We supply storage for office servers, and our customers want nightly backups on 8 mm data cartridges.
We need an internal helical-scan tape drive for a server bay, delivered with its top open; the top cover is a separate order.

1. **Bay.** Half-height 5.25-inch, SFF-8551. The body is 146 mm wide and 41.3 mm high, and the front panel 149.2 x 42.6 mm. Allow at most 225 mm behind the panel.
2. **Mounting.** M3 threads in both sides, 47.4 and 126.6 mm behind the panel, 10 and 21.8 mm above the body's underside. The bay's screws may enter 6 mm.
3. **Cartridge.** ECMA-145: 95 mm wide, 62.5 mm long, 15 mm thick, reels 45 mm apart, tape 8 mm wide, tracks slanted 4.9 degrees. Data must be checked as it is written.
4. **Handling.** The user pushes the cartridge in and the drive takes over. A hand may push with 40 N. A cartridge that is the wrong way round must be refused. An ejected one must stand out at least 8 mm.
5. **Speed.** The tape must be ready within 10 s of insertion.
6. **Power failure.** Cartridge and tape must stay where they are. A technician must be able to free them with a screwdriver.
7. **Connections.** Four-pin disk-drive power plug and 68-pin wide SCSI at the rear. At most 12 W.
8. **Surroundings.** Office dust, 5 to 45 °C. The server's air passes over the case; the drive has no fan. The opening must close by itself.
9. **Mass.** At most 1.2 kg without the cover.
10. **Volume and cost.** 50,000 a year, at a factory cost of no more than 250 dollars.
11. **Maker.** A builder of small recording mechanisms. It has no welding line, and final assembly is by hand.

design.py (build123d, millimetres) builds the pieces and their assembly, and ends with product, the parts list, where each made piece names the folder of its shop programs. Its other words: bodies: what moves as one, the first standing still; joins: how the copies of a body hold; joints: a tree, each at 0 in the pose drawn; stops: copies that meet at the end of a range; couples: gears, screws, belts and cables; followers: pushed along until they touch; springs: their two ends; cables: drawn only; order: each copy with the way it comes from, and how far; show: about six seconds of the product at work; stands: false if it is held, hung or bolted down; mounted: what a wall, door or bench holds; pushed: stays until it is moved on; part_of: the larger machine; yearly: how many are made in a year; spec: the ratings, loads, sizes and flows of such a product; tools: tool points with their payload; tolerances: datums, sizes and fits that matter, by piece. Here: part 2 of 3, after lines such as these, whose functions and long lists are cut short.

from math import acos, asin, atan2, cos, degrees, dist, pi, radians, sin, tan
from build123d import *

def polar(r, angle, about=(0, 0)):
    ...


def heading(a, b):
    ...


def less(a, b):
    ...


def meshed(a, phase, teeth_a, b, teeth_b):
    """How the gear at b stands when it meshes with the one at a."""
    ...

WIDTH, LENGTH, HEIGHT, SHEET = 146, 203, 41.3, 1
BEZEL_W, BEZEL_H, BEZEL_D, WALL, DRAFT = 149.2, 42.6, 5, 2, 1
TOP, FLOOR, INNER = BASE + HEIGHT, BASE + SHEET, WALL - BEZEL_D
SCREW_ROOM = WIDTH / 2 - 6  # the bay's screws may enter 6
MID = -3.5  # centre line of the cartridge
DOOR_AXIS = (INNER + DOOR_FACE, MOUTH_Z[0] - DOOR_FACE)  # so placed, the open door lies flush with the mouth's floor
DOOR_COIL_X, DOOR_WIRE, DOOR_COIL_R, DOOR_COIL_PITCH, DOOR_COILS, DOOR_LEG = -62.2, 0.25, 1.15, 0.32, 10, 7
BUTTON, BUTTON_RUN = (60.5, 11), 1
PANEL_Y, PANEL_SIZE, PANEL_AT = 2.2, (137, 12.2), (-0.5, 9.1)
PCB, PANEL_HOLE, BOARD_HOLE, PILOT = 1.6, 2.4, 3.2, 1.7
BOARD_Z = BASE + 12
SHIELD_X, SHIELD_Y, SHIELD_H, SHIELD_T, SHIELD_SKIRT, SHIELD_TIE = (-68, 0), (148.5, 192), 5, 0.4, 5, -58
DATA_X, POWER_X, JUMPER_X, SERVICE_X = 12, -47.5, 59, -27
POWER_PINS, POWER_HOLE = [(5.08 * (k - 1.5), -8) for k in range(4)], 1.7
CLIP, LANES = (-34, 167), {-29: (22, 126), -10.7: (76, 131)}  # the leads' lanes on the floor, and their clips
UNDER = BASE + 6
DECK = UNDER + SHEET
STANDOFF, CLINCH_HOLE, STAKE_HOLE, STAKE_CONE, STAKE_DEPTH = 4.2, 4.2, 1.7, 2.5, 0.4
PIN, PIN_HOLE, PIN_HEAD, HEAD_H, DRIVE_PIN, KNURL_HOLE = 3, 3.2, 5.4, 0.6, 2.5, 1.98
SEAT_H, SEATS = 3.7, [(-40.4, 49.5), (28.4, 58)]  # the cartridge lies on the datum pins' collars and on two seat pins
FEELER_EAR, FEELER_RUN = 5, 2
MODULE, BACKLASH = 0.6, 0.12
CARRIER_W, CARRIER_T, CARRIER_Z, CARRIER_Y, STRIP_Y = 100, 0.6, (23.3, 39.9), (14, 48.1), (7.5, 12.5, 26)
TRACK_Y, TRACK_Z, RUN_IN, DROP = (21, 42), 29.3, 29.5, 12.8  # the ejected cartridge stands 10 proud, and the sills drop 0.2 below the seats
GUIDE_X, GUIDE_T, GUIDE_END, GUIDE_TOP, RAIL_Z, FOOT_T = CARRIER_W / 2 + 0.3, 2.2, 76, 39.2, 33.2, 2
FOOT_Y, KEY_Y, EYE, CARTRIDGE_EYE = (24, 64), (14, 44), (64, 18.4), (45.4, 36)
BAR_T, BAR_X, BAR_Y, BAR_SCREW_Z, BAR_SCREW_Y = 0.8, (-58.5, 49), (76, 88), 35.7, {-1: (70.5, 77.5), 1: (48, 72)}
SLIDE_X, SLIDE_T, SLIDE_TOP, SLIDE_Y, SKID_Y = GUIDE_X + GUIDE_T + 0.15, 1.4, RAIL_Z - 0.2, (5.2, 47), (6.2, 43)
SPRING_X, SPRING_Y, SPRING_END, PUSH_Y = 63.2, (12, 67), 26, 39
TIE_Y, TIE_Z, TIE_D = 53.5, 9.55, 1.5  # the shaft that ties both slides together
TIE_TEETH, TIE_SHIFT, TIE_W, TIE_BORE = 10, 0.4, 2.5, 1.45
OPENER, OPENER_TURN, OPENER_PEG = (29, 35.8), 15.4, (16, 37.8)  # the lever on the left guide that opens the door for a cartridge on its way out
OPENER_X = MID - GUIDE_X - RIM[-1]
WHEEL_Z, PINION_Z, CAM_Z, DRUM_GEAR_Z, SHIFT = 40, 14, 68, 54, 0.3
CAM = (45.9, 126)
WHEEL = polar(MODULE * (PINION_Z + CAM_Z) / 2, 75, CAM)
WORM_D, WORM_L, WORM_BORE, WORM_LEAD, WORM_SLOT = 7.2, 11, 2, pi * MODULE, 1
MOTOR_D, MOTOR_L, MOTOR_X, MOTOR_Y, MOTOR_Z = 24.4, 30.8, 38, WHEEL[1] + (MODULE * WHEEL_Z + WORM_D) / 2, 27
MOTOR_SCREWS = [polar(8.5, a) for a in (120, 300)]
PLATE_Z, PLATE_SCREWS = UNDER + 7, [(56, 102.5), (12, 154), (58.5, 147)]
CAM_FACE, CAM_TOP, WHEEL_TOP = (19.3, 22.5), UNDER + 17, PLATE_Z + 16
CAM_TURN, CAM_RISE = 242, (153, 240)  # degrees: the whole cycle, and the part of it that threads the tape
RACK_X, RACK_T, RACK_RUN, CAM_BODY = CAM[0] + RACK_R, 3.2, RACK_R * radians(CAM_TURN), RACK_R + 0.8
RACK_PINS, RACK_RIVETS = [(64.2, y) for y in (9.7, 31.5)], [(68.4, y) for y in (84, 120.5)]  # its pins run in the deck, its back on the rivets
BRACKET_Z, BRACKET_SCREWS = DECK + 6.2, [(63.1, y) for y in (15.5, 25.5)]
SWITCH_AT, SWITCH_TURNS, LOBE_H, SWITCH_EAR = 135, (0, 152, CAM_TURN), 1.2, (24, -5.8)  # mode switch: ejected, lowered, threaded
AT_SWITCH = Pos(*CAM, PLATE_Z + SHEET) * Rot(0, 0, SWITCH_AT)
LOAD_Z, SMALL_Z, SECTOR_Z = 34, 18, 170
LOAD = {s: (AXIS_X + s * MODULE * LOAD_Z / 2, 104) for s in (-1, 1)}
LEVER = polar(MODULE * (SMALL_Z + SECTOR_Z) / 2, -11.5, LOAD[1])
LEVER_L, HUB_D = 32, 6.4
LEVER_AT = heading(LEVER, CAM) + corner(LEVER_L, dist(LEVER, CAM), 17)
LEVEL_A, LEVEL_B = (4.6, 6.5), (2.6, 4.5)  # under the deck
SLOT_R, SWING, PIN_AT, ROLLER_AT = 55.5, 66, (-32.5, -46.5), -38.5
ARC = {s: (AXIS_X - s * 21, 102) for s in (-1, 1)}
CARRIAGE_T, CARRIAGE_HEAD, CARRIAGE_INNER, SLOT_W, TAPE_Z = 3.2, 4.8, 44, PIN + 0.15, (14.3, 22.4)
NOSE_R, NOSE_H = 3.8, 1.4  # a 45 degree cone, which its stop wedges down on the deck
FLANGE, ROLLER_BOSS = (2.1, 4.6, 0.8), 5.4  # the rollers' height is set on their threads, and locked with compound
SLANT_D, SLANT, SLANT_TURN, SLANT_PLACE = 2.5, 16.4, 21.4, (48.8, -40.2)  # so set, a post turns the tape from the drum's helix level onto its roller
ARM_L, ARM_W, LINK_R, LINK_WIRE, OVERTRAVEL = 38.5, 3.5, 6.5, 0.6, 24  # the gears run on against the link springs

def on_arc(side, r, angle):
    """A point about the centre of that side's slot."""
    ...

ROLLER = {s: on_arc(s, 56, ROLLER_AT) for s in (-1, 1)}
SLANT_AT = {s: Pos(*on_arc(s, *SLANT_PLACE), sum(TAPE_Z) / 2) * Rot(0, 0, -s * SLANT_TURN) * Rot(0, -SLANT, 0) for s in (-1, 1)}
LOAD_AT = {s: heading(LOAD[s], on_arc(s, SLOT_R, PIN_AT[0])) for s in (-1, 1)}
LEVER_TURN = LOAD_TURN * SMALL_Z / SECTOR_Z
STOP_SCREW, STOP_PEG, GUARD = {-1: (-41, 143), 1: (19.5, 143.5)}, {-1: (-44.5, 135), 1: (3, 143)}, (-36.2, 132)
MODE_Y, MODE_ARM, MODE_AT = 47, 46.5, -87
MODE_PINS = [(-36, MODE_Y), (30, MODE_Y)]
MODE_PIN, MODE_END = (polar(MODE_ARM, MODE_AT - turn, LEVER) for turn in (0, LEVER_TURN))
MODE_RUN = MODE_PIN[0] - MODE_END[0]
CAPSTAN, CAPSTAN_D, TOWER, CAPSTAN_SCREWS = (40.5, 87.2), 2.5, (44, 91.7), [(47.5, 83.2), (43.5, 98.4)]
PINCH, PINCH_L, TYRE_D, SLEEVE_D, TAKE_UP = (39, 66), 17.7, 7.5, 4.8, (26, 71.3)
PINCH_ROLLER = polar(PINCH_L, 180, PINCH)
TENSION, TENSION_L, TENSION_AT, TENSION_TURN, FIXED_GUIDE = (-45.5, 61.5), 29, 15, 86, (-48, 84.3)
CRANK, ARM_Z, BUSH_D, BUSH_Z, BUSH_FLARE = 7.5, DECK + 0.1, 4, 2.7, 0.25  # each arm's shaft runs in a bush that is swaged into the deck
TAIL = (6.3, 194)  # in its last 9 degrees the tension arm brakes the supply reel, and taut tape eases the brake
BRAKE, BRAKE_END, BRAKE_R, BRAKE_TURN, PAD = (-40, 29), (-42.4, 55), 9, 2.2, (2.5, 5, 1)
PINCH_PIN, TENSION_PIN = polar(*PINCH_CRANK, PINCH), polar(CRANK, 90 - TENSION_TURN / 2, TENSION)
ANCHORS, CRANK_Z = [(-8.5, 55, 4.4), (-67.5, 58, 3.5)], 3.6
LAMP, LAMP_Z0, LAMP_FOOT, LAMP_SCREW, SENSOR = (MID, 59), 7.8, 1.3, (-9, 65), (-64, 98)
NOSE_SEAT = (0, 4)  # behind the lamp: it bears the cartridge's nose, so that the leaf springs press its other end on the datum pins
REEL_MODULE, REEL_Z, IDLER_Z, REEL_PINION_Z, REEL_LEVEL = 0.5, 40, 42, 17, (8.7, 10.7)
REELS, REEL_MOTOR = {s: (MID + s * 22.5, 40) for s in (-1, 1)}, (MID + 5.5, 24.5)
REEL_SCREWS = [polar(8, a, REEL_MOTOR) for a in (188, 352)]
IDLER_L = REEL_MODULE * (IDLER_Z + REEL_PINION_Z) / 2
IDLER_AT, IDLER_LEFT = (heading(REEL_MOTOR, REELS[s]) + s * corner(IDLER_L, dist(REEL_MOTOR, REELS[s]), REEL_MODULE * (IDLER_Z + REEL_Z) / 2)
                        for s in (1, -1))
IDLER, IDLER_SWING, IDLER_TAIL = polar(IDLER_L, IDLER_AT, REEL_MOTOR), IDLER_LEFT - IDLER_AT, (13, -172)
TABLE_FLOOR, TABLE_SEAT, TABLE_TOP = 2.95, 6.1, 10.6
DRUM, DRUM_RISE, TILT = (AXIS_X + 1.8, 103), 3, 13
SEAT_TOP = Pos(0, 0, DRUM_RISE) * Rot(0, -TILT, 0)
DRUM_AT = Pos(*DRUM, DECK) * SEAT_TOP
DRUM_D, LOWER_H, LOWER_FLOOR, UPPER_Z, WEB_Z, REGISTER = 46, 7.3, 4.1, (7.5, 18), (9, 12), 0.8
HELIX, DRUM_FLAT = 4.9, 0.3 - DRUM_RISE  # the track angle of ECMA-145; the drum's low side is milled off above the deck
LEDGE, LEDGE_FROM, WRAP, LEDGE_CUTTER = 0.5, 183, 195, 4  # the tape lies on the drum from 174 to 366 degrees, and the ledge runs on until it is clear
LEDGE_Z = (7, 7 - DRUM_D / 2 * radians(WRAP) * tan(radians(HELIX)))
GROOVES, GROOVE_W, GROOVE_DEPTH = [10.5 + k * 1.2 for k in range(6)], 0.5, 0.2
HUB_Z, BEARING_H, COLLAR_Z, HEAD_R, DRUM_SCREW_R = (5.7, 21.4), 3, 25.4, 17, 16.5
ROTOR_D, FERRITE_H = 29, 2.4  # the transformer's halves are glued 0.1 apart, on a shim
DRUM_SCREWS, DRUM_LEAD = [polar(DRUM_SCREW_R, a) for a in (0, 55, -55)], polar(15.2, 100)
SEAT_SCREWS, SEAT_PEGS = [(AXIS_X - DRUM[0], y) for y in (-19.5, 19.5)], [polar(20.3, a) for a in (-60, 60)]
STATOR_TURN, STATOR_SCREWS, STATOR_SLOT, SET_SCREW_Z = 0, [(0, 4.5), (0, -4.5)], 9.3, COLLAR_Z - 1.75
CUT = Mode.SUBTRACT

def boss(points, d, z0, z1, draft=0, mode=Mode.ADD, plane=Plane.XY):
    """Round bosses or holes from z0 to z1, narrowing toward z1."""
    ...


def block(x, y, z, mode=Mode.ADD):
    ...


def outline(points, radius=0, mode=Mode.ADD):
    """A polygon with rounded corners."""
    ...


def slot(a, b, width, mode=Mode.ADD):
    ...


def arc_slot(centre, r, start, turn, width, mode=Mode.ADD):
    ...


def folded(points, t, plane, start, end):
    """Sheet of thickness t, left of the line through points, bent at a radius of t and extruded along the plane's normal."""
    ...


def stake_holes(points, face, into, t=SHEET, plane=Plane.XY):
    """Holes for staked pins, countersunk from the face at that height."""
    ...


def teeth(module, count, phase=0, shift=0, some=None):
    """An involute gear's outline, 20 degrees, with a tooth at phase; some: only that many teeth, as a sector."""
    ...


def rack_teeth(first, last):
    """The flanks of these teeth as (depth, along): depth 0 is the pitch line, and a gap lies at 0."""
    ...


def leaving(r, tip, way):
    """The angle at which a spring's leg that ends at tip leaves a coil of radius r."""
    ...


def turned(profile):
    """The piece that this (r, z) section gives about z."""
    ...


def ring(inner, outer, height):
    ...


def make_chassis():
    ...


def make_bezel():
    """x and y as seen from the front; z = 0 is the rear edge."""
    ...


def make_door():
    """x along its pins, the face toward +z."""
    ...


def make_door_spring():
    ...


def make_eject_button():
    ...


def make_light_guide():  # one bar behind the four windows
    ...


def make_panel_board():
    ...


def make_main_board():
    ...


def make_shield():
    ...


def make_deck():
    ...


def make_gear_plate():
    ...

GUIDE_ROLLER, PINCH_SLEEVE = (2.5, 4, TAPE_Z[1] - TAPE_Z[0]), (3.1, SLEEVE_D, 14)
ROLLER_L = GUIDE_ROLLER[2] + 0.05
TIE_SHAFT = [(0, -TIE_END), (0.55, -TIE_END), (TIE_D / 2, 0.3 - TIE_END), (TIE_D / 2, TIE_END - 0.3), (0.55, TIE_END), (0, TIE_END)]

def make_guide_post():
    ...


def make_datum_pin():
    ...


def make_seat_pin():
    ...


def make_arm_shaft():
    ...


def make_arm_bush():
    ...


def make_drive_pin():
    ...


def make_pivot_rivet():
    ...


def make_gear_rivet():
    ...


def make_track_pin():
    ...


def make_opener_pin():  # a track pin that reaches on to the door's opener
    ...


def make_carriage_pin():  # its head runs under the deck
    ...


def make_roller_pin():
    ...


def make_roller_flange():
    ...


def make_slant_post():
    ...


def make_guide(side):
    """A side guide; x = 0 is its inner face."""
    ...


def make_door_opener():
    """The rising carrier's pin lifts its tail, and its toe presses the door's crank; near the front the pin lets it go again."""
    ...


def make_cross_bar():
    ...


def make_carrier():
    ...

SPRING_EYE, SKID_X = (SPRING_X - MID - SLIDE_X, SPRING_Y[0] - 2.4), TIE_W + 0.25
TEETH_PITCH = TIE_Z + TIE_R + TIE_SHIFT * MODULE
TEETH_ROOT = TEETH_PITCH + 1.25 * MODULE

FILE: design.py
def make_loader_slide(side):
    """Two 45 degree slots carry the carrier's pins. Its teeth run on a tie pinion, and a long skid beside that keeps it level under the guide's rail.
    The right one has a shelf for the spring and the bracket. x = 0 is its inner face."""
    (front, rear), foot = SLIDE_Y, DECK + FOOT_T + 0.2
    flanks = [(TIE_Y + along, TEETH_PITCH + depth) for depth, along in rack_teeth(-24, 1)]
    root, wide = TEETH_ROOT, [at for at in flanks if at[0] < SKID_Y[1] - 0.5]
    with BuildPart() as p:
        with BuildSketch(Plane.YZ):
            outline([(front, root), *flanks, (flanks[-1][0], 18), (rear, 21), (rear, SLIDE_TOP), (front, SLIDE_TOP)])
        extrude(amount=side * SLIDE_T)
        with BuildSketch(Plane.YZ):
            outline([(SKID_Y[0], root), *wide, (SKID_Y[1], root), (SKID_Y[1], root + 1.8), (SKID_Y[0], root + 1.8)])
        extrude(amount=side * SKID_X)
        with BuildSketch(Plane.YZ.offset(side * SKID_X)):
            outline([(SKID_Y[0], foot), (SKID_Y[1] - 2, foot), (SKID_Y[1], foot + 0.8), (SKID_Y[1], root + 1.8), (SKID_Y[0], root + 1.8)])
        extrude(amount=side * SLIDE_T)
        for width, start in ((PIN_HOLE, 0), (4.8, SLIDE_T)):
            with BuildSketch(Plane.YZ.offset(side * start)):
                for y in TRACK_Y:
                    slot((y, TRACK_Z), (y - DROP, TRACK_Z - DROP), width)
            extrude(amount=side * 5, mode=CUT)
        boss([(EYE[0] - RUN_IN - DROP, EYE[1])], 4, 0, side * SLIDE_T, mode=CUT, plane=Plane.YZ)
        if side > 0:
            for start, end, reach in ((front, PUSH_Y, 5.8), (front, SPRING_Y[0] + 0.1, SPRING_EYE[0] + 2.6), (PUSH_Y - 8, PUSH_Y + 0.1, 11)):
                with BuildSketch(Plane.YZ):
                    outline([(start, SLIDE_TOP - SLIDE_T), (end, SLIDE_TOP - SLIDE_T), (end, SLIDE_TOP), (start, SLIDE_TOP)])
                extrude(amount=reach, taper=0.6)
            boss([SPRING_EYE], 1.6, SLIDE_TOP, SLIDE_TOP - SLIDE_T, mode=CUT)
    return p.part


def make_tie_shaft():
    return turned(TIE_SHAFT)


def make_tie_pinion():
    with BuildPart() as p:
        with BuildSketch():
            teeth(MODULE, TIE_TEETH, 0, TIE_SHIFT)
            Circle(TIE_BORE / 2, mode=CUT)
        extrude(amount=TIE_W)
    return p.part


def make_rack():
    """x = 0 is the pitch line; a gap lies at y = 0, beside the cam gear's axis."""
    root, back = 1.25 * MODULE, RACK_RIVETS[0][0] - PIN_HOLE / 2 - RACK_X
    pins, screws = ([less(at, (RACK_X, CAM[1])) for at in places] for places in (RACK_PINS, BRACKET_SCREWS))
    flanks, front, inner = rack_teeth(-39, 2), pins[0][1] - 3, screws[0][0] - 2.2
    with BuildPart() as p:
        with BuildSketch():
            outline([(back, front), (back, flanks[-1][1]), *flanks[::-1], (root, flanks[0][1] - 3), (inner, flanks[0][1] - 8), (inner, front)])
        extrude(amount=RACK_T)
        boss(screws, 4.4, RACK_T, BRACKET_Z - DECK)
        boss(screws, PILOT + 0.2, 0, BRACKET_Z - DECK, mode=CUT)
        boss(pins, KNURL_HOLE, 0, RACK_T, mode=CUT)
    return p.part


def make_rack_bracket():
    x, t, top, (front, rear), hook = SCREW_ROOM, BAR_T, SLIDE_TOP, (PUSH_Y, PUSH_Y + 15), SPRING_Y[1] + BAR_T
    foot, ear = (BRACKET_SCREWS[0][1] - 2.8, BRACKET_SCREWS[1][1] + 2.8), (SPRING_END - 2.5, SPRING_END + 2.5)
    with BuildPart() as p:
        with BuildSketch(Plane.YZ.offset(x - t)):
            outline([(foot[0], BRACKET_Z + 3), (front + 5, BRACKET_Z + 3), (rear - 3.5, ear[0]), (hook - 3, ear[0]), (hook - 3, ear[1]), (rear, ear[1]),
                     (rear, top - 3), (front - 3, top - 3), (foot[0], BRACKET_Z + 7)])
        extrude(amount=t)
        folded([(60.6, BRACKET_Z), (x, BRACKET_Z), (x, BRACKET_Z + 4)], t, Plane.XZ, -foot[1], -foot[0])
        folded([(x, top - 4), (x, top), (58.6, top), (58.6, top - 5)], t, Plane.XZ, -rear, -front)
        folded([(x, hook - 4), (x, hook), (SPRING_X - 2.6, hook)], t, Plane.XY, *ear)
        boss(BRACKET_SCREWS, 2.4, BRACKET_Z, BRACKET_Z + t, mode=CUT)
        boss([(SPRING_X, SPRING_END)], 1.6, -hook, t - hook, mode=CUT, plane=Plane.XZ)
    return p.part


# Loading drive


def make_worm():
    """Right hand, one start; a groove lies on +x at z = 0."""
    tip, root = WORM_D / 2 + MODULE, WORM_D / 2 - 1.25 * MODULE
    gap = lambda r: WORM_LEAD / 4 + BACKLASH + (r - WORM_D / 2) * tan(radians(20))
    with BuildSketch(Plane.XZ) as section:
        outline([(root, -gap(root)), (tip + 0.1, -gap(tip + 0.1)), (tip + 0.1, gap(tip + 0.1)), (root, gap(root))])
    turn = Solid.sweep(section.sketch.face(), Edge.make_helix(WORM_LEAD, WORM_LEAD, WORM_D / 2), is_frenet=True)
    with BuildPart() as p:
        Cylinder(tip, 11 * WORM_LEAD, rotation=(0, 0, 90))
        for k in range(-4, 4):
            add(turn.moved(Pos(0, 0, k * WORM_LEAD)), mode=CUT)
        Box(10, 10, WORM_L, mode=Mode.INTERSECT)
        boss([(0, 0)], WORM_BORE, -WORM_L / 2, WORM_L / 2, mode=CUT)
        with Locations((0, 0, WORM_L / 2)):  # for a screwdriver, to unload by hand
            Box(10, WORM_SLOT, 2 * WORM_SLOT, mode=CUT)
    return p.part

def make_worm_wheel():
    """z = 0 is the worm's axis."""
    with BuildPart() as p:
        with BuildSketch():
            teeth(MODULE, WHEEL_Z, 90)
        extrude(amount=1.6, both=True)
        boss([(0, 0)], 18.5, 1.6, 0.4, 20, CUT)
        boss([(0, 0)], 7.5, 0.4, WHEEL_TOP - MOTOR_Z - 0.35, DRAFT)
        with BuildSketch(Plane.XY.offset(-1.6)):
            teeth(MODULE, PINION_Z, meshed(CAM, 0, CAM_Z, WHEEL, PINION_Z), SHIFT)
        extrude(amount=CAM_FACE[0] - 0.8 - MOTOR_Z + 1.6)
        boss([(0, 0)], 6.8, CAM_FACE[0] - 0.8 - MOTOR_Z, PLATE_Z + SHEET - MOTOR_Z, DRAFT)
        boss([(0, 0)], STANDOFF + 0.15, -1.6, 5, mode=CUT)
        boss([(0, 0)], STANDOFF + 0.15, -1.6, -15, -0.6, CUT)
    return p.part


def groove_point(turn):
    """Where the lever's pin lies on the cam gear after that turn: it dwells, then swings in harmonically."""
    done = min(max((turn - CAM_RISE[0]) / (CAM_RISE[1] - CAM_RISE[0]), 0), 1)
    pin = polar(LEVER_L, LEVER_AT - LEVER_TURN * (1 - cos(pi * done)) / 2, LEVER)
    return polar(dist(CAM, pin), heading(CAM, pin) - turn)


def groove_flank(turn, way):
    return polar(PIN / 2 + 0.1, heading(groove_point(turn - 0.1), groove_point(turn + 0.1)) + way, groove_point(turn))


def make_cam_gear():
    """z = 0 is the deck."""
    under, face = (z - DECK for z in CAM_FACE)
    with BuildPart() as p:
        with BuildSketch(Plane.XY.offset(0.3)):
            teeth(MODULE, DRUM_GEAR_Z)
        extrude(amount=5)
        boss([(0, 0)], 2 * CAM_BODY, under, 5.3, DRAFT)
        for turn in SWITCH_TURNS:
            boss([polar(CAM_BODY + LOBE_H - 8, SWITCH_AT - turn)], 16, under, PLATE_Z + SHEET + 0.6 - DECK, DRAFT)
        with BuildSketch(Plane.XY.offset(under)):
            teeth(MODULE, CAM_Z, 0, -SHIFT)
        extrude(amount=face - under)
        boss([(0, 0)], 28.4, 0, under, DRAFT, CUT)
        boss([(0, 0)], 7.8, under, 0, DRAFT)
        boss([(0, 0)], 6.8, face, CAM_TOP - DECK - 0.35, DRAFT)
        with BuildSketch(Plane.XY.offset(face)):
            with BuildLine():
                flanks = [Spline([groove_flank(turn, way) for turn in range(-2, CAM_TURN + 8, 4)]) for way in (-90, 90)]
                for end, way in ((0, -1), (1, 1)):
                    TangentArc(flanks[0] @ end, flanks[1] @ end, tangent=(flanks[0] % end) * way)
            make_face()
            for start, turn in ((255, 30), (310, 25)):
                arc_slot((0, 0), 15.5, start, turn, 5)
            arc_slot((0, 0), 8.5, 165, 120, 5)
        extrude(amount=-2, mode=CUT)
        boss([(0, 0)], STANDOFF + 0.15, under, 20, mode=CUT)
        boss([(0, 0)], STANDOFF + 0.15, under, 0, -0.6, CUT)
    return p.part


LEVER_Z, KEY_Z = (CAM_FACE[1] + 0.2, CAM_FACE[1] + 3.2), (20, 24.2)
KEY_D, KEY_FLATS, KEY_SET = 5.8, 4.2, 0.5  # the lever's flats are turned by the play and wind-up that the pinch spring takes
ARM = (CARRIAGE_HEAD / 2 + 0.02, CARRIAGE_HEAD / 2 + ARM_W)  # a loading gear's arm lies ahead of the carriage's pin
LINK_TIPS, LINK_Z = ((ARM_L, -2.35), (ARM_L, ARM[1] + LINK_WIRE / 2)), LEVEL_A[1] - 0.35
LINK_LEAVES = leaving(LINK_R, LINK_TIPS[0], -1), leaving(LINK_R, LINK_TIPS[1], 1)


def hub_key(turn, tight=0):
    with BuildSketch() as s:
        Circle((KEY_D - tight) / 2)
        Rectangle(KEY_D, KEY_FLATS - tight, rotation=turn, mode=Mode.INTERSECT)
    add(s.sketch)


def make_cam_lever():
    """Along x from its pivot; z as in the drive."""
    with BuildPart() as p:
        with BuildSketch(Plane.XY.offset(LEVER_Z[0])):
            outline([(0, -4.4), (28, -3.7), (42, -3.7), (42, 6), (29, 6), (26, 4.6), (0, 4.4)], 1)
            Circle(4.5)
        extrude(amount=LEVER_Z[1] - LEVER_Z[0])
        with BuildSketch(Plane.XY.offset(LEVER_Z[1])):
            slot((6, 0), (35, 0), 1.4)
            slot((35, -2.4), (35, 4.5), 1.4)
            slot((40.5, -2.4), (40.5, 4.5), 1.4)
        extrude(amount=1)
        boss([(0, 0)], 9, LEVER_Z[0], KEY_Z[0])
        boss([(LEVER_L, 0)], PIN, LEVER_Z[0], CAM_FACE[1] - 1.8)
        with BuildSketch(Plane.XY.offset(KEY_Z[0])):
            hub_key(KEY_SET, 0.05)
        extrude(amount=KEY_Z[1] - KEY_Z[0], taper=0.6, mode=CUT)
        boss([(0, 0)], 2.4, KEY_Z[0], LEVER_Z[1], mode=CUT)
    return p.part


def make_sector(drilled=True):
    """Three feet glide on the chassis' floor."""
    toward, pin, top = heading(LEVER, LOAD[1]) - 2 * 360 / SECTOR_Z, less(MODE_PIN, LEVER), LEVEL_B[1] - 0.2
    with BuildPart() as p:
        with BuildSketch(Plane.XY.offset(LEVEL_B[0])):
            teeth(MODULE, SECTOR_Z, toward, some=13)
            Circle(44, mode=CUT)
            outline([polar(46, toward), polar(46, toward + 25), (-28, -2), (-27, 6.5), (-9, 6.5), (-3.5, 0), (3, 3), (-5, 13.5), (-42, 13.5)], 1.5)
            slot((0, 0), pin, 7)
            Circle(4.8)
        extrude(amount=top - LEVEL_B[0])
        boss([pin, polar(45, toward + 12), (-4, 8)], PIN, LEVEL_B[0], FLOOR + 0.1, 3)
        boss([pin], PIN + 0.05, top, LEVEL_A[1], DRAFT)
        boss([(0, 0)], 8, top, LEVEL_A[1] - 0.1, 3)
        boss([(0, 0)], HUB_D, LEVEL_A[1] - 0.1, KEY_Z[0], 0.8)
        with BuildSketch(Plane.XY.offset(KEY_Z[0])):
            hub_key(LEVER_AT)
        extrude(amount=KEY_Z[1] - KEY_Z[0], taper=0.6)
        boss([(0, 0)], 3.4, LEVEL_B[0], KEY_Z[0] - 1.5, DRAFT, CUT)
        if drilled:
            boss([(0, 0)], 2, KEY_Z[1], KEY_Z[0] - 2, mode=CUT)
    return p.part


def make_loading_gear(side):
    phase, along = 0 if side > 0 else meshed(LOAD[1], 0, LOAD_Z, LOAD[-1], LOAD_Z), Rot(0, 0, LOAD_AT[side])
    strip = lambda x, y, radius=0: outline([(x[0], side * y[0]), (x[1], side * y[0]), (x[1], side * y[1]), (x[0], side * y[1])], radius)
    with BuildPart() as p:
        with BuildSketch(Plane.XY.offset(LEVEL_A[0])):
            teeth(MODULE, LOAD_Z, phase)
        extrude(amount=LEVEL_A[1] - LEVEL_A[0])
        with BuildSketch(Plane.XY.offset(LEVEL_A[1])):  # the link spring's bed
            Circle(LINK_R + 0.9)
            with Locations(along):
                strip((-1, 12), (-12, LINK_R + 1))
            Circle(LINK_R - 0.7, mode=CUT)
        extrude(amount=-LINK_WIRE - 0.1, mode=CUT)
        with BuildSketch(Plane.XY.offset(LEVEL_A[0])):
            with Locations(along):
                strip((1, ARM_L + 0.8), ARM, 0.5)
        extrude(amount=LEVEL_A[1] - LEVEL_A[0])
        with BuildSketch(Plane.XY.offset(LEVEL_A[0])):
            teeth(MODULE, SMALL_Z, meshed(LEVER, heading(LEVER, LOAD[1]), SECTOR_Z, LOAD[1], SMALL_Z)) if side > 0 else Circle(4.5)
        extrude(amount=LEVEL_B[0] - LEVEL_A[0])
        boss([(0, 0)], PIN_HEAD + 0.6, LEVEL_B[0], UNDER - RACK_T - 0.1, mode=CUT)
        boss([(0, 0)], PIN_HOLE, 0, UNDER, mode=CUT)
    return p.part


def make_link_spring():
    """A hairpin round the gear's hub, which pinches the carriage's pin against the arm."""
    roots = [polar(LINK_R, angle) for angle in LINK_LEAVES]
    with BuildPart() as p:
        with BuildLine() as wire:
            Line(LINK_TIPS[0], roots[0])
            ThreePointArc(roots[0], (-LINK_R, 0), roots[1])
            Line(roots[1], LINK_TIPS[1])
        with BuildSketch(Plane(wire.line @ 0, z_dir=wire.line % 0)):
            Circle(LINK_WIRE / 2)
        sweep()
    return p.part


# Tape path


def slant_plane(side):
    return Plane(Pos(-ARC[side][0], -ARC[side][1], -DECK) * SLANT_AT[side])


def make_carriage(side, drilled=True):
    """About the centre of its slot; z = 0 is the deck."""
    at = lambda r, angle: less(on_arc(side, r, angle), ARC[side])
    roller, slant, plate = less(ROLLER[side], ARC[side]), slant_plane(side), CARRIAGE_T - 0.4
    with BuildPart() as p:
        with BuildSketch():
            outline([at(58, PIN_AT[0]), at(58.5, ROLLER_AT), at(58.2, PIN_AT[1]), at(58, -50), at(52, -52), at(46.6, -45), at(46.6, -37), at(53, PIN_AT[0])], 1)
            with Locations(at(SLOT_R, PIN_AT[0])):
                Circle(2.3)
            with Locations(slant.offset(-9.4).origin.project_to_plane(Plane.XY)):
                Circle(3.4)
        extrude(amount=plate)
        boss([at(SLOT_R, a) for a in PIN_AT], 4.6, plate, CARRIAGE_T)
        boss([at(SLOT_R, PIN_AT[0])], 2 * (NOSE_R - 0.6), 0, 0.6)
        boss([at(SLOT_R, PIN_AT[0])], 2 * (NOSE_R - 0.6), 0.6, NOSE_H + 0.2, 45)
        boss([roller], 4.8, plate, ROLLER_BOSS, DRAFT)
        boss([(0, 0)], 6.7, -9.4, -6, 18, plane=slant)
        boss([(0, 0)], 2 * CARRIAGE_INNER, 0, ROLLER_BOSS, mode=CUT)  # to pass the drum
        boss([at(SLOT_R, a) for a in PIN_AT], KNURL_HOLE, 0, 10, mode=CUT)
        if drilled:
            boss([(0, 0)], SLANT_D, -15, 0, mode=CUT, plane=slant)
            boss([roller], 2, 0, ROLLER_BOSS, mode=CUT)
    return p.part


def make_stop(side):
    """An overhanging V for the carriage's nose, beside a guard for its roller; z = 0 is the deck."""
    ahead = Pos(*on_arc(side, SLOT_R, PIN_AT[0] + SWING)) * Rot(0, 0, 90 + side * (PIN_AT[0] + SWING))
    depth, screw, peg = NOSE_R * 2 ** 0.5 + 2, STOP_SCREW[side], STOP_PEG[side]
    with BuildSketch() as guard:
        if side < 0:
            arc_slot(GUARD, 9.2, 152, 32, 2.6)
        else:
            with Locations(peg):
                Circle(2.5)
    with BuildPart() as p:
        with BuildSketch():
            with Locations(ahead):
                outline([(0.8, 6.5), (depth, 3), (depth, -3), (0.8, -6.5)])
        extrude(amount=3)
        with BuildSketch():
            tip = tuple((ahead * Pos(depth, 0)).position)[:2]
            slot(tip, screw, 4.4)
            slot(screw if side < 0 else tip, peg, 5)
            add(guard.sketch)
            with Locations(screw):
                Circle(2.8)
        extrude(amount=FOOT_T)
        extrude(guard.sketch.moved(Pos(0, 0, FOOT_T)), 11, taper=DRAFT)
        for half, height, taper in ((NOSE_R, NOSE_H, 45), (NOSE_R - NOSE_H, 3, 0)):
            with BuildSketch():
                with Locations(ahead):
                    Rectangle(2 * half, 2 * half, rotation=45)
            extrude(amount=height, taper=taper, mode=CUT)
        boss([peg], 2, 0, -0.9)
        boss([screw], 2.2, 0, FOOT_T, mode=CUT)
        if side > 0:
            boss([peg], 2.4, FOOT_T + 11, FOOT_T + 2, DRAFT, CUT)
    return p.part


def make_mode_slider():
    with BuildPart() as p:
        with BuildSketch():
            y0, y1, end = MODE_Y - 4, MODE_Y + 3.8, MODE_PIN[0] + 3.6
            pinch, tension = PINCH_PIN[0] - DRIVE_PIN / 2, TENSION_PIN[0] - DRIVE_PIN / 2
            leg, fore, aft = TENSION[0] - 2.7, TENSION[1] - 2.6, TENSION[1] + 2.7  # round the tension arm's bush
            outline([(tension + 1, y0), (end, y0), (end, y1), (pinch, y1), (pinch, 62.5), (pinch - 4, 62.5), (pinch - 4, y1), (tension + 5, y1),
                     (tension + 5, fore), (leg, fore), (leg, aft), (tension, aft), (tension, aft + 6), (leg - 3.3, aft + 6), (leg - 3.3, fore - 2.8),
                     (tension + 1, fore - 2.8)], 1)
            for x, y in MODE_PINS:
                slot((x, y), (x + MODE_RUN, y), PIN_HOLE, CUT)
            slot((MODE_PIN[0], LEVER[1] - MODE_ARM), (MODE_PIN[0], MODE_END[1]), PIN_HOLE, CUT)
        extrude(amount=SHEET)
    return p.part


def pilot_hole(crank):  # for the press tool
    boss([(crank[0] / 2, crank[1] / 2)], 1.5, 0, SHEET, mode=CUT)


def make_tension_arm():
    pin, guide = less(TENSION_PIN, TENSION), polar(TENSION_L, TENSION_AT)
    with BuildPart() as p:
        with BuildSketch():
            slot((0, 0), polar(TENSION_L, -21), 3.6)
            arc_slot((0, 0), TENSION_L, -21, 21 + TENSION_AT, 3.6)
            slot((0, 0), pin, 5.2)
            slot((0, 0), polar(*TAIL), 3)
            Circle(4)
            with Locations(guide):
                Circle(2.6)
        extrude(amount=SHEET)
        pilot_hole(pin)
        stake_holes([guide], 0, 1)
        stake_holes([pin, (0, 0)], SHEET, -1)
    return p.part


PAD_AT = (REELS[-1][0] - BRAKE_R - PAD[0] / 2, REELS[-1][1])


def make_brake_lever():
    """Its felt lies in a notch, and a seat pin through its eye bounds its swing."""
    with BuildPart() as p:
        with BuildSketch():
            slot(BRAKE, SEATS[0], 7.8)
            slot(SEATS[0], BRAKE_END, 3)
            with Locations(PAD_AT):
                Rectangle(*PAD[:2], mode=CUT)
            for at, d in ((BRAKE, PIN_HOLE - 0.1), (SEATS[0], PIN + 1.7)):
                with Locations(at):
                    Circle(d / 2, mode=CUT)
        extrude(amount=SHEET)
    return p.part


def make_pinch_arm():
    pin, roller, guide = (less(q, PINCH) for q in (PINCH_PIN, PINCH_ROLLER, TAKE_UP))
    with BuildPart() as p:
        with BuildSketch():
            for end in (pin, roller, guide):
                slot((0, 0), end, 5.2)
            Circle(4)
        extrude(amount=SHEET)
        pilot_hole(pin)
        stake_holes([roller, guide], 0, 1)
        stake_holes([pin, (0, 0)], SHEET, -1)
    return p.part


def make_guide_roller():
    return ring(*GUIDE_ROLLER)


def make_pinch_sleeve():
    return ring(*PINCH_SLEEVE)


def make_pinch_tyre():
    return ring(SLEEVE_D - 0.3, TYRE_D, 10)


def make_lamp_holder():
    screw = less(LAMP_SCREW, LAMP)
    with BuildPart() as p:
        with BuildSketch():
            outline([(-8.5, -3.5), (3.4, -3.5), (3.4, 3), (0, 8.8), (-8.5, 8.8)], 2)
        extrude(amount=LAMP_FOOT)
        boss([(0, 0)], 5.8, LAMP_FOOT, LAMP_Z0 + 1.2, DRAFT)
        boss([NOSE_SEAT], PIN, LAMP_FOOT, SEAT_H + 0.05, DRAFT)
        boss([(0, 0)], 4.1, 0, -0.9)
        boss([(0, 0)], 3.9, LAMP_Z0 + 1.2, LAMP_Z0, mode=CUT)
        with BuildSketch(Plane.XY.offset(LAMP_Z0)):
            SlotOverall(3.4, 1.5)
        extrude(amount=-LAMP_Z0 - 0.9, taper=0.6, mode=CUT)
        boss([screw], 2.2, 0, LAMP_FOOT, mode=CUT)
    return p.part


# Reel drive


def make_reel_table():
    """Its seat lifts the reel off the cartridge's floor; three ribs drive the hub, and the skirt under its teeth is the brake's drum."""
    low, high = REEL_LEVEL[0] + 0.3 - DECK, REEL_LEVEL[1] - DECK
    with BuildPart() as p:
        add(turned([(PIN_HOLE / 2, 0), (3.5, 0), (3.5, low), (5, low), (5.1, TABLE_SEAT - 1.4), (6.1, TABLE_SEAT - 1.4), (6.2, low), (7.6, low),
                    (7.5, TABLE_SEAT), (4.9, TABLE_SEAT), (4.85, TABLE_TOP - 0.9), (4.4, TABLE_TOP), (3.75, TABLE_TOP), (3.6, TABLE_FLOOR),
                    (PIN_HOLE / 2, TABLE_FLOOR)]))
        with BuildSketch(Plane.XY.offset(low)):
            teeth(REEL_MODULE, REEL_Z)
            Circle(7, mode=CUT)
        extrude(amount=high - low)
        add(ring(2 * BRAKE_R - 2.4, 2 * BRAKE_R, low - 0.2).moved(Pos(0, 0, 0.2)))
        with BuildSketch(Plane.XY.offset(TABLE_SEAT)):
            with PolarLocations(5, 3):
                Rectangle(1.8, 1.3)
        extrude(amount=3, taper=8)
    return p.part


def make_idler():
    with BuildPart() as p:
        with BuildSketch():
            teeth(REEL_MODULE, IDLER_Z)
        extrude(amount=REEL_LEVEL[1] - REEL_LEVEL[0])
        boss([(0, 0)], 7, 0, DECK + SHEET - REEL_LEVEL[0])
        boss([(0, 0)], 8, 2, 1, 15, CUT)
        boss([(0, 0)], PIN_HOLE, -1, 2, mode=CUT)
    return p.part


def make_reel_pinion():
    with BuildPart() as p:
        with BuildSketch():
            teeth(REEL_MODULE, REEL_PINION_Z)
            Circle(0.97, mode=CUT)
        extrude(amount=REEL_LEVEL[1] - REEL_LEVEL[0])
    return p.part


def make_swing_arm():
    pin = polar(*IDLER_TAIL)
    with BuildPart() as p:
        with BuildSketch():
            for end in (pin, (IDLER_L, 0)):
                slot((0, 0), end, 5.6)
            Circle(4)
            Circle(2.05, mode=CUT)
        extrude(amount=SHEET)
        stake_holes([(IDLER_L, 0)], 0, 1)
        stake_holes([pin], SHEET, -1)
    return p.part


# Drum


def make_drum_seat(drilled=True):
    top = Plane(SEAT_TOP)
    pads = [(v.X, v.Y) for v in (top.from_local_coords(q) for q in DRUM_SCREWS + [DRUM_LEAD])] + SEAT_SCREWS
    with BuildPart() as pocket:
        with BuildSketch():
            Circle(18.7)
            with Locations(*pads):
                Circle(2.9, mode=CUT)
        extrude(amount=8, taper=3)
        split(bisect_by=top.offset(-1.6), keep=Keep.BOTTOM)
    with BuildPart() as p:
        with BuildSketch():
            Circle(22)
            with Locations((-8, 0)):
                Rectangle(20, 44, align=(Align.MAX, Align.CENTER), mode=CUT)
        extrude(amount=10, taper=2)
        split(bisect_by=top, keep=Keep.BOTTOM)
        add(pocket.part, mode=CUT)
        boss(SEAT_PEGS, 2, 0, -0.9)
        if drilled:
            boss(SEAT_SCREWS, 2, 0, 6, mode=CUT)
            boss(DRUM_SCREWS, 2, 0, -9, mode=CUT, plane=top)
            boss([(0, 0)], 4.2, 0, -3, mode=CUT, plane=top)
            boss([DRUM_LEAD], 2.7, 0, -8, mode=CUT, plane=top)
    return p.part


LOWER = [(2, 0), (DRUM_D / 2 + LEDGE, 0), (DRUM_D / 2 + LEDGE, LEDGE_Z[0]), (DRUM_D / 2, LEDGE_Z[0]), (DRUM_D / 2, LOWER_H), (21, LOWER_H),
         (21, LOWER_FLOOR), (2, LOWER_FLOOR)]
LOWER_HOLES = DRUM_SCREWS + [DRUM_LEAD] + SEAT_SCREWS
UPPER = [(5, WEB_Z[0] + 0.3), (5.3, WEB_Z[0]), (21.5, WEB_Z[0]), (21.5, UPPER_Z[0]), (DRUM_D / 2, UPPER_Z[0]), (DRUM_D / 2, UPPER_Z[1]), (21.7, UPPER_Z[1]),
         (21.7, WEB_Z[1] + REGISTER), (ROTOR_D / 2 + 0.03, WEB_Z[1] + REGISTER), (ROTOR_D / 2 + 0.03, WEB_Z[1]), (5, WEB_Z[1])]

HUB = [(3.495, HUB_Z[0]), (6.8, HUB_Z[0]), (6.8, WEB_Z[0]), (5.02, WEB_Z[0]), (5.02, WEB_Z[1]), (4.8, WEB_Z[1] + 0.6), (4.8, HUB_Z[1]), (3.495, HUB_Z[1]),
       (3.495, HUB_Z[1] - BEARING_H), (3, HUB_Z[1] - BEARING_H), (3, HUB_Z[0] + BEARING_H), (3.495, HUB_Z[0] + BEARING_H)]  # a shouldered seat for each 683 bearing
COLLAR = [(1.5, HUB_Z[1]), (2.1, HUB_Z[1]), (2.1, HUB_Z[1] + 0.5), (6.5, HUB_Z[1] + 0.5), (6.5, COLLAR_Z), (1.5, COLLAR_Z)]
JOURNAL, HEAD_WINDOW = 2.98, 3
SHAFT = [(0, -1.5), (1.7, -1.5), (2.015, -1), (2.015, LOWER_FLOOR), (3, LOWER_FLOOR), (3, LOWER_FLOOR + 0.8), (2.05, LOWER_FLOOR + 0.8), (2.05, HUB_Z[0]),
         (JOURNAL / 2, HUB_Z[0]), (JOURNAL / 2, COLLAR_Z + 1.2), (1.2, COLLAR_Z + 1.7), (0, COLLAR_Z + 1.7)]  # pressed in until its flange seats


def make_lower_drum():
    """The helical ledge guides the tape's lower edge."""
    r, fall = DRUM_D / 2, LEDGE_Z[0] - LEDGE_Z[1]
    with BuildSketch(Plane.XZ) as section:
        outline([(r, LEDGE_Z[0]), (r + 2, LEDGE_Z[0]), (r + 2, LEDGE_Z[0] + 8), (r, LEDGE_Z[0] + 8)])
    helix = Edge.make_helix(fall * 360 / WRAP, fall, r, (0, 0, LEDGE_Z[0]), (0, 0, -1), lefthand=True)
    start = helix.position_at(0)
    ramp = Solid.sweep(section.sketch.face().rotate(Axis.Z, heading((0, 0), (start.X, start.Y))), helix, is_frenet=True)
    with BuildPart() as band:
        add(ring(2 * r - 1, 2 * (r + LEDGE), LEDGE_Z[0]))
        add(ramp.rotate(Axis.Z, LEDGE_FROM - heading((0, 0), (start.X, start.Y))).moved(Pos(0, 0, 0.01)), mode=CUT)
        boss([polar(r + LEDGE_CUTTER / 2 + 0.01, LEDGE_FROM + WRAP)], LEDGE_CUTTER, LEDGE_Z[1], LOWER_H, mode=CUT)
    with BuildPart() as p:
        add(turned([(min(x, r + 0.005), z) for x, z in LOWER if z != LEDGE_Z[0]]))
        add(band.part)
        boss(LOWER_HOLES, 2.4, 0, LOWER_FLOOR, mode=CUT)
        split(bisect_by=Plane(Rot(0, TILT, 0)).offset(DRUM_FLAT))
    return p.part


def make_upper_drum():
    with BuildPart() as p:
        add(turned(UPPER))
        with Locations(*[(0, 0, z) for z in GROOVES]):
            add(ring(DRUM_D - 2 * GROOVE_DEPTH, DRUM_D + 1, GROOVE_W), mode=CUT)
        block((-DRUM_D, DRUM_D), (-HEAD_WINDOW / 2, HEAD_WINDOW / 2), (UPPER_Z[0], WEB_Z[0]), CUT)
        boss([(-HEAD_R, 0), (HEAD_R, 0)], 2, WEB_Z[0], WEB_Z[1] + REGISTER, mode=CUT)
    return p.part


def make_drum_shaft():
    return turned(SHAFT)


def make_drum_hub():
    return turned(HUB)


def make_collar():
    """It slides down the shaft, and its set screw is tightened while a weight of 3 N preloads the bearings."""
    with BuildPart() as p:
        add(turned(COLLAR))
        boss(STATOR_SCREWS, 2, HUB_Z[1], COLLAR_Z, mode=CUT)
        boss([(0, SET_SCREW_Z)], 2, 0, COLLAR[3][0], mode=CUT, plane=Plane.YZ)
    return p.part


def make_stator_plate():
    with BuildPart() as p:
        with BuildSketch():
            outline([(-15, -5), (15, -5), (15, 23), (-15, 23)], 1)
            Rectangle(40, 12, align=(Align.CENTER, Align.MAX), mode=CUT)
            Circle(15)
            with Locations((0, STATOR_SLOT)):  # the motor's leads leave over the top, clear of its rotor
                SlotOverall(7, 2.4, mode=CUT)
        extrude(amount=BAR_T)
        boss([(0, 0)], 3.1, 0, BAR_T, mode=CUT)
        boss(STATOR_SCREWS + [(4.5, 0)], 2.2, 0, BAR_T, mode=CUT)
    return p.part


# Bought parts


def make_screw(d, length, head, height):
    """Pan head, cross recess."""
    with BuildPart() as p:
        add(turned([(0, -length), (0.38 * d, -length), (d / 2, 0.12 * d - length), (d / 2, 0), (head / 2, 0), (head / 2, 0.45 * height), (0.3 * head, height),
                    (0, height)]))
        with BuildSketch(Plane.XY.offset(height)):
            Rectangle(0.5 * head, 0.12 * head)
            Rectangle(0.12 * head, 0.5 * head)
        extrude(amount=-0.55 * height, mode=CUT)
    return p.part


def make_set_screw():
    with BuildPart() as p:
        add(turned([(0, -3), (0.5, -3), (1, -2.5), (1, 0), (0, 0)]))
        with BuildSketch():
            RegularPolygon(0.45, 6, major_radius=False)
        extrude(amount=-1.2, mode=CUT)
    return p.part


def make_loading_motor():
    with BuildPart() as p:
        boss([(0, 0)], MOTOR_D, -MOTOR_L, 0)
        fillet(p.edges().group_by(Axis.Z)[-1], 1)
        boss([(0, 0)], 6.4, 0, 1.7)
        boss([(0, 0)], 6.4, -MOTOR_L, -MOTOR_L - 1)
        for x in (-9, 9):
            block((x - 0.2, x + 0.2), (-1, 1), (-MOTOR_L - 3, -MOTOR_L))
        boss(MOTOR_SCREWS, 3, 0, -5, mode=CUT)
        boss([(0, 0)], 2.05, 1.7, -MOTOR_L + 2, mode=CUT)
    return p.part


def make_capstan_motor():
    tower, screws = less(TOWER, CAPSTAN), [less(s, CAPSTAN) for s in CAPSTAN_SCREWS]
    with BuildPart() as p:
        boss([(0, 0)], 19, 3.9, LEVEL_B[1])
        with BuildSketch(Plane.XY.offset(LEVEL_B[1])):
            slot((0, 0), tower, 7.6)
            for screw in screws:
                slot(tower, screw, 4.6)
        extrude(amount=UNDER - LEVEL_B[1])
        boss([tower], 6, UNDER, 24)
        with BuildSketch(Plane.XY.offset(24)):
            slot((0, 0), tower, 6.6)
        extrude(amount=6)
        boss(screws, 2, 3.9, UNDER, mode=CUT)
        boss([(0, 0)], CAPSTAN_D + 0.05, 0, 29.05, mode=CUT)
    return p.part


def make_reel_motor():
    screws = [less(s, REEL_MOTOR) for s in REEL_SCREWS]
    with BuildPart() as p:
        boss([(0, 0)], 21, 4, UNDER)
        boss([(0, 0)], 4, UNDER, DECK + SHEET + 0.05)
        boss(screws, 2, UNDER, 4, mode=CUT)
        boss([(0, 0)], 2.05, 3, 10, mode=CUT)
    return p.part


def make_head():
    with BuildPart() as p:
        block((-2.8, 3.8), (-3, 3), (-1.2, 0))
        block((3.8, 7), (-1.2, 1.2), (-1.4, -0.6))
        boss([(-HEAD_R, 0)], DRUM_D + 0.06, -2, 0, mode=Mode.INTERSECT)  # its tip stands 0.03 out of the drum
        boss([(0, 0)], 2.2, -1.2, 0, mode=CUT)
    return p.part


def make_photo_sensor():
    """It looks toward -x; z = 0 is its foot, x = 0 its screw. The thermistor has the same holder."""
    with BuildPart() as p:
        block((-4.4, 2.2), (-3.5, 3.5), (0, 1))
        block((-4.4, -2.4), (-3.5, 3.5), (1, 12))
        boss([(0, 0)], 2.2, 0, 1, mode=CUT)
    return p.part


def make_mode_switch():
    """x points away from the cam gear's axis."""
    with BuildPart() as p:
        block((20, 26), (-3.5, 3.5), (0, 4))
        block((21.8, 26), (-8, -3.5), (0, 1))
        boss([SWITCH_EAR], 2.2, 0, 1, mode=CUT)
        boss([(0, 2.2)], 2.05, 20, 24, mode=CUT, plane=Plane.YZ)
    return p.part


def make_cartridge_switch():
    with BuildPart() as p:
        block((-3, 3), (-2.2, 2.2), (0, SEAT_H - 0.3))
        block((-2.2, 2.2), (2.2, FEELER_EAR + 2.2), (0, 1))
        boss([(0, FEELER_EAR)], 2.2, 0, 1, mode=CUT)
        boss([(0, 0)], 1.55, 0.3, SEAT_H, mode=CUT)
    return p.part


def make_data_connector():
    """68-pin SCSI-3 P receptacle, 1.27 pitch; its face is y = 0."""
    with BuildPart() as p:
        block((-29, 29), (-10, -5), (0, 12))
        with BuildSketch(Plane.XZ):
            with Locations((0, 7)):
                Trapezoid(46, 6, 105)
        extrude(amount=5)
        block((-21.6, 21.6), (-4, 0), (5.4, 8.6), CUT)
        block((-23, 23), (-10, -6.5), (0, 9), CUT)
        for k in range(34):  # the upper row's tails, staggered
            x, y = 1.27 * (k - 16.5), 1.905 * (k % 2) - 9
            block((x - 0.25, x + 0.25), (y - 0.25, -6.5), (0, 8))
        block((-2, 5), (-10, -6), (11, 12), CUT)
    return p.part


def make_power_plug():  # under the board
    """Four-pin disk-drive plug, 5.08 pitch; its face is y = 0."""
    with BuildPart() as p:
        block((-11.7, 11.7), (-13, 0), (-8, 0))
        with BuildSketch(Plane.XZ):
            outline([(-10.7, -7.2), (10.7, -7.2), (10.7, -2.2), (9.3, -0.8), (-9.3, -0.8), (-10.7, -2.2)])
        extrude(amount=10, mode=CUT)
        boss([(x, -4) for x, _ in POWER_PINS], 2.1, 10, 1.5, plane=Plane.XZ)
        boss(POWER_PINS, 1.4, 0, PCB + 1)
    return p.part


def make_header(count, rows):
    """Angled pin header, 2 mm pitch; its pins end at y = 0."""
    with BuildPart() as p:
        block((-count, count), (-6, -4), (0, 2 * rows + 3))
        for k in range(count):
            x = 2 * k + 1 - count
            block((x - 0.25, x + 0.25), (-8.25, -7.75), (0, 2 * rows + 2.25))
            for row in range(rows):
                block((x - 0.25, x + 0.25), (-8, 0), (3.75 + 2 * row, 4.25 + 2 * row))
    return p.part


def make_wire_clip():
    with BuildPart() as p:
        block((-6.5, 6.5), (-7, 7), (0, 1.8))
        block((-6.5, 6.5), (-4.3, 4.3), (0, 1.2), CUT)
    return p.part


# Extension springs: their hooks' places, outer diameter, wire, and the radii of the pins that they hang on


LOADER_ENDS = [(SPRING_X, y, z) for y, z in zip(SPRING_Y, (SLIDE_TOP - SLIDE_T / 2, SPRING_END))]
PINCH_ENDS, TENSION_ENDS = ([a, (*b, CRANK_Z)] for a, b in zip(ANCHORS, (PINCH_PIN, TENSION_PIN)))
HOOKED = PIN_HEAD / 2, DRIVE_PIN / 2
COILS = {"loader": (*LOADER_ENDS, 5.4, 0.6, (0.1, 0.33)), "pinch": (*PINCH_ENDS, 3.4, 0.45, HOOKED), "tension": (*TENSION_ENDS, 2.5, 0.3, HOOKED)}


def spring_place(name):
    a, b, _, _, pins = COILS[name]
    return Plane(a, z_dir=Vector(b) - Vector(a)).location * Pos(0, 0, pins[0])


def make_spring(name):
    a, b, d, wire, pins = COILS[name]
    return ring(d - 2 * wire, d, dist(a, b) - sum(pins))


FRONT, FLIP = Rot(90, 0, 0), Rot(180, 0, 0)
OUT = {s: Rot(0, 90 * s, 0) for s in (-1, 1)}
AT_MOTOR = Plane((MOTOR_X, MOTOR_Y, MOTOR_Z), x_dir=(0, 1, 0), z_dir=(1, 0, 0)).location
AT_LINK = {s: Pos(*LOAD[s], LINK_Z) * Rot(0, 0, LOAD_AT[s]) * Rot(90 - 90 * s, 0, 0) for s in (-1, 1)}
AT_STATOR = DRUM_AT * Rot(0, 0, STATOR_TURN)
IDLER_PHASE = meshed(REEL_MOTOR, 0, REEL_PINION_Z, IDLER, IDLER_Z)
REEL_PHASE = {s: meshed(polar(IDLER_L, IDLER_AT + turn, REEL_MOTOR), IDLER_PHASE + turn, IDLER_Z, REELS[s], REEL_Z) for s, turn in ((-1, IDLER_SWING), (1, 0))}

if __name__ == "__main__":
    m2x3, m2x4, m2x5, m2x8 = (make_screw(2, length, 4, 1.6) for length in (3, 4, 5, 8))
    m3x5, tapping = make_screw(3, 5, 5.6, 2.4), make_screw(2.2, 6.5, 4.2, 1.8)
    guide_post, drive_pin, pivot, gear_rivet, track_pin = make_guide_post(), make_drive_pin(), make_pivot_rivet(), make_gear_rivet(), make_track_pin()
    carriage_pin, roller, roller_pin, table, head, sensor = make_carriage_pin(), make_guide_roller(), make_roller_pin(), make_reel_table(), make_head(), make_photo_sensor()
    slant_post, link_spring, tie_pinion, clip = make_slant_post(), make_link_spring(), make_tie_pinion(), make_wire_clip()
    inner_ring, outer_ring, wave = ring(3, 4.3, BEARING_H), ring(4.4, 7, BEARING_H), ring(3.2, 7, 0.5)
    lens = turned([(0, 0), (1.9, 0), (1.9, 1), (1.5, 1), (1.5, 3.7), (0.9, 4.9), (0, 5.2)]) + Pos(0, 0, -2) * Box(3, 0.5, 4)
    standoffs = {h: ring(3, STANDOFF, h) for h in (6, 7, 12, 16, 17)}
    datum_pin, seat_pin, arm_shaft, arm_bush, flange, feeler = make_datum_pin(), make_seat_pin(), make_arm_shaft(), make_arm_bush(), make_roller_flange(), make_cartridge_switch()
    plunger = turned([(0, SEAT_H - 1.3), (0.75, SEAT_H - 1.3), (0.75, SEAT_H + 1.3), (0.4, SEAT_H + 1.7), (0, SEAT_H + 1.7)])
    board_top, arm_top = BOARD_Z + PCB, ARM_Z + SHEET
    assembly = Compound(children=[
        Pos() * make_chassis(),  # Chassis-1
        FRONT * make_bezel(),  # Bezel-1
        Pos(MID, *DOOR_AXIS) * FRONT * make_door(),  # Door-1
        Pos(DOOR_COIL_X, *DOOR_AXIS) * Plane.YZ.location * make_door_spring(),  # Door spring-1
        Pos(BUTTON[0], INNER, BUTTON[1]) * FRONT * make_eject_button(),  # Eject button-1
        Pos(0, INNER, 0) * FRONT * make_light_guide(),  # Light guide-1
        Pos(0, PANEL_Y + PCB, 0) * FRONT * make_panel_board(),  # Panel board-1
        Pos(BUTTON[0], PANEL_Y - 1.5, BUTTON[1]) * FRONT * (Box(6, 6, 3) - Pos(0, 0, 1) * Cylinder(1.8, 4)),  # Eject switch-1
        Pos(BUTTON[0], PANEL_Y - 1.7, BUTTON[1]) * FRONT * Solid.make_cylinder(1.75, 3),  # Switch plunger-1
        Pos(0, 0, BOARD_Z) * make_main_board(),  # Main board-1
        Pos(0, 0, board_top) * make_shield(),  # Shield-1
        *[Pos(*CLIP, board_top + SHIELD_H) * clip],  # Wire clip
        *[Pos(x, y, FLOOR) * Rot(0, 0, 90) * clip for x, places in LANES.items() for y in places],  # Wire clip
        Pos(DATA_X, LENGTH, board_top) * make_data_connector(),  # Data connector-1
        Pos(POWER_X, LENGTH, BOARD_Z) * make_power_plug(),  # Power plug-1
        Pos(JUMPER_X, LENGTH, board_top) * make_header(6, 2),  # Jumper header-1
        Pos(SERVICE_X, LENGTH, board_top) * make_header(4, 1),  # Service header-1
        Pos(0, 0, UNDER) * make_deck(),  # Deck-1
        Pos(0, 0, PLATE_Z) * make_gear_plate(),  # Gear plate-1
        Pos(MID - GUIDE_X, 0, 0) * make_guide(-1),  # Left guide-1
        Pos(MID + GUIDE_X, 0, 0) * make_guide(1),  # Right guide-1
        Pos(0, 0, GUIDE_TOP) * make_cross_bar(),  # Cross bar-1
        Pos(MID, 0, 0) * make_carrier(),  # Carrier-1
        *[Pos(MID + s * CARRIER_W / 2, TRACK_Y[k], TRACK_Z) * OUT[s] * track_pin for s, k in ((1, 0), (1, 1), (-1, 1))],  # Track pin
        Pos(MID - CARRIER_W / 2, TRACK_Y[0], TRACK_Z) * OUT[-1] * make_opener_pin(),  # Opener pin-1
        Pos(OPENER_X - 0.05, 0, 0) * make_door_opener(),  # Door opener-1
        Pos(MID + SLIDE_X, 0, 0) * make_loader_slide(1),  # Loader slide-1
        Pos(MID - SLIDE_X, 0, 0) * make_loader_slide(-1),  # Left slide-1
        Pos(MID, TIE_Y, TIE_Z) * OUT[1] * make_tie_shaft(),  # Tie shaft-1
        *[Pos(MID + s * SLIDE_X, TIE_Y, TIE_Z) * OUT[s] * tie_pinion for s in (1, -1)],  # Tie pinion
        Pos(MID - GUIDE_X - 6.2, *CARTRIDGE_EYE) * OUT[1] * lens,  # Cartridge sensor-1
        spring_place("loader") * make_spring("loader"),  # Loader spring-1
        Pos(RACK_X, CAM[1], DECK) * make_rack(),  # Rack-1
        Pos() * make_rack_bracket(),  # Rack bracket-1
        AT_MOTOR * make_loading_motor(),  # Loading motor-1
        AT_MOTOR * turned([(0, 2 - MOTOR_L), (1, 2 - MOTOR_L), (1, 9), (1.02, 9.2), (1.02, 18.6), (0.8, 19), (0, 19)]),  # Loading motor shaft-1
        AT_MOTOR * Pos(0, 0, WHEEL[0] - MOTOR_X) * Rot(0, 0, 180) * make_worm(),  # Worm-1
        Pos(*WHEEL, MOTOR_Z) * make_worm_wheel(),  # Worm wheel-1

        Pos(*CAM, DECK) * make_cam_gear(),  # Cam gear-1
        AT_SWITCH * make_mode_switch(),  # Mode switch-1
        AT_SWITCH * Pos(CAM_BODY + LOBE_H, 0, 2.2) * OUT[1] * turned([(0, 0), (0.4, 0.1), (0.8, 0.4), (1, 1), (1, 5), (0, 5)]),  # Mode plunger-1
        Pos(*LEVER) * Rot(0, 0, LEVER_AT) * make_cam_lever(),  # Cam lever-1
        Pos(*LEVER) * make_sector(),  # Sector-1
        Pos(*LOAD[-1]) * make_loading_gear(-1),  # Left loading gear-1
        Pos(*LOAD[1]) * make_loading_gear(1),  # Right loading gear-1
        *[AT_LINK[s] * link_spring for s in (-1, 1)],  # Link spring
        Pos(*ARC[-1], DECK) * make_carriage(-1),  # Left carriage-1
        Pos(*ARC[1], DECK) * make_carriage(1),  # Right carriage-1
        *[Pos(*at, DECK) * carriage_pin for at in (*[on_arc(s, SLOT_R, a) for s in (-1, 1) for a in PIN_AT], *RACK_PINS)],  # Carriage pin
        *[Pos(OPENER_X, *OPENER) * OUT[1] * carriage_pin],  # Carriage pin
        *[Pos(*ROLLER[s], TAPE_Z[0]) * roller for s in (-1, 1)],  # Guide roller
        *[Pos(*ROLLER[s], TAPE_Z[0] + ROLLER_L) * roller_pin for s in (-1, 1)],  # Roller pin
        *[Pos(*ROLLER[s], TAPE_Z[0] - FLANGE[2]) * flange for s in (-1, 1)],  # Roller flange
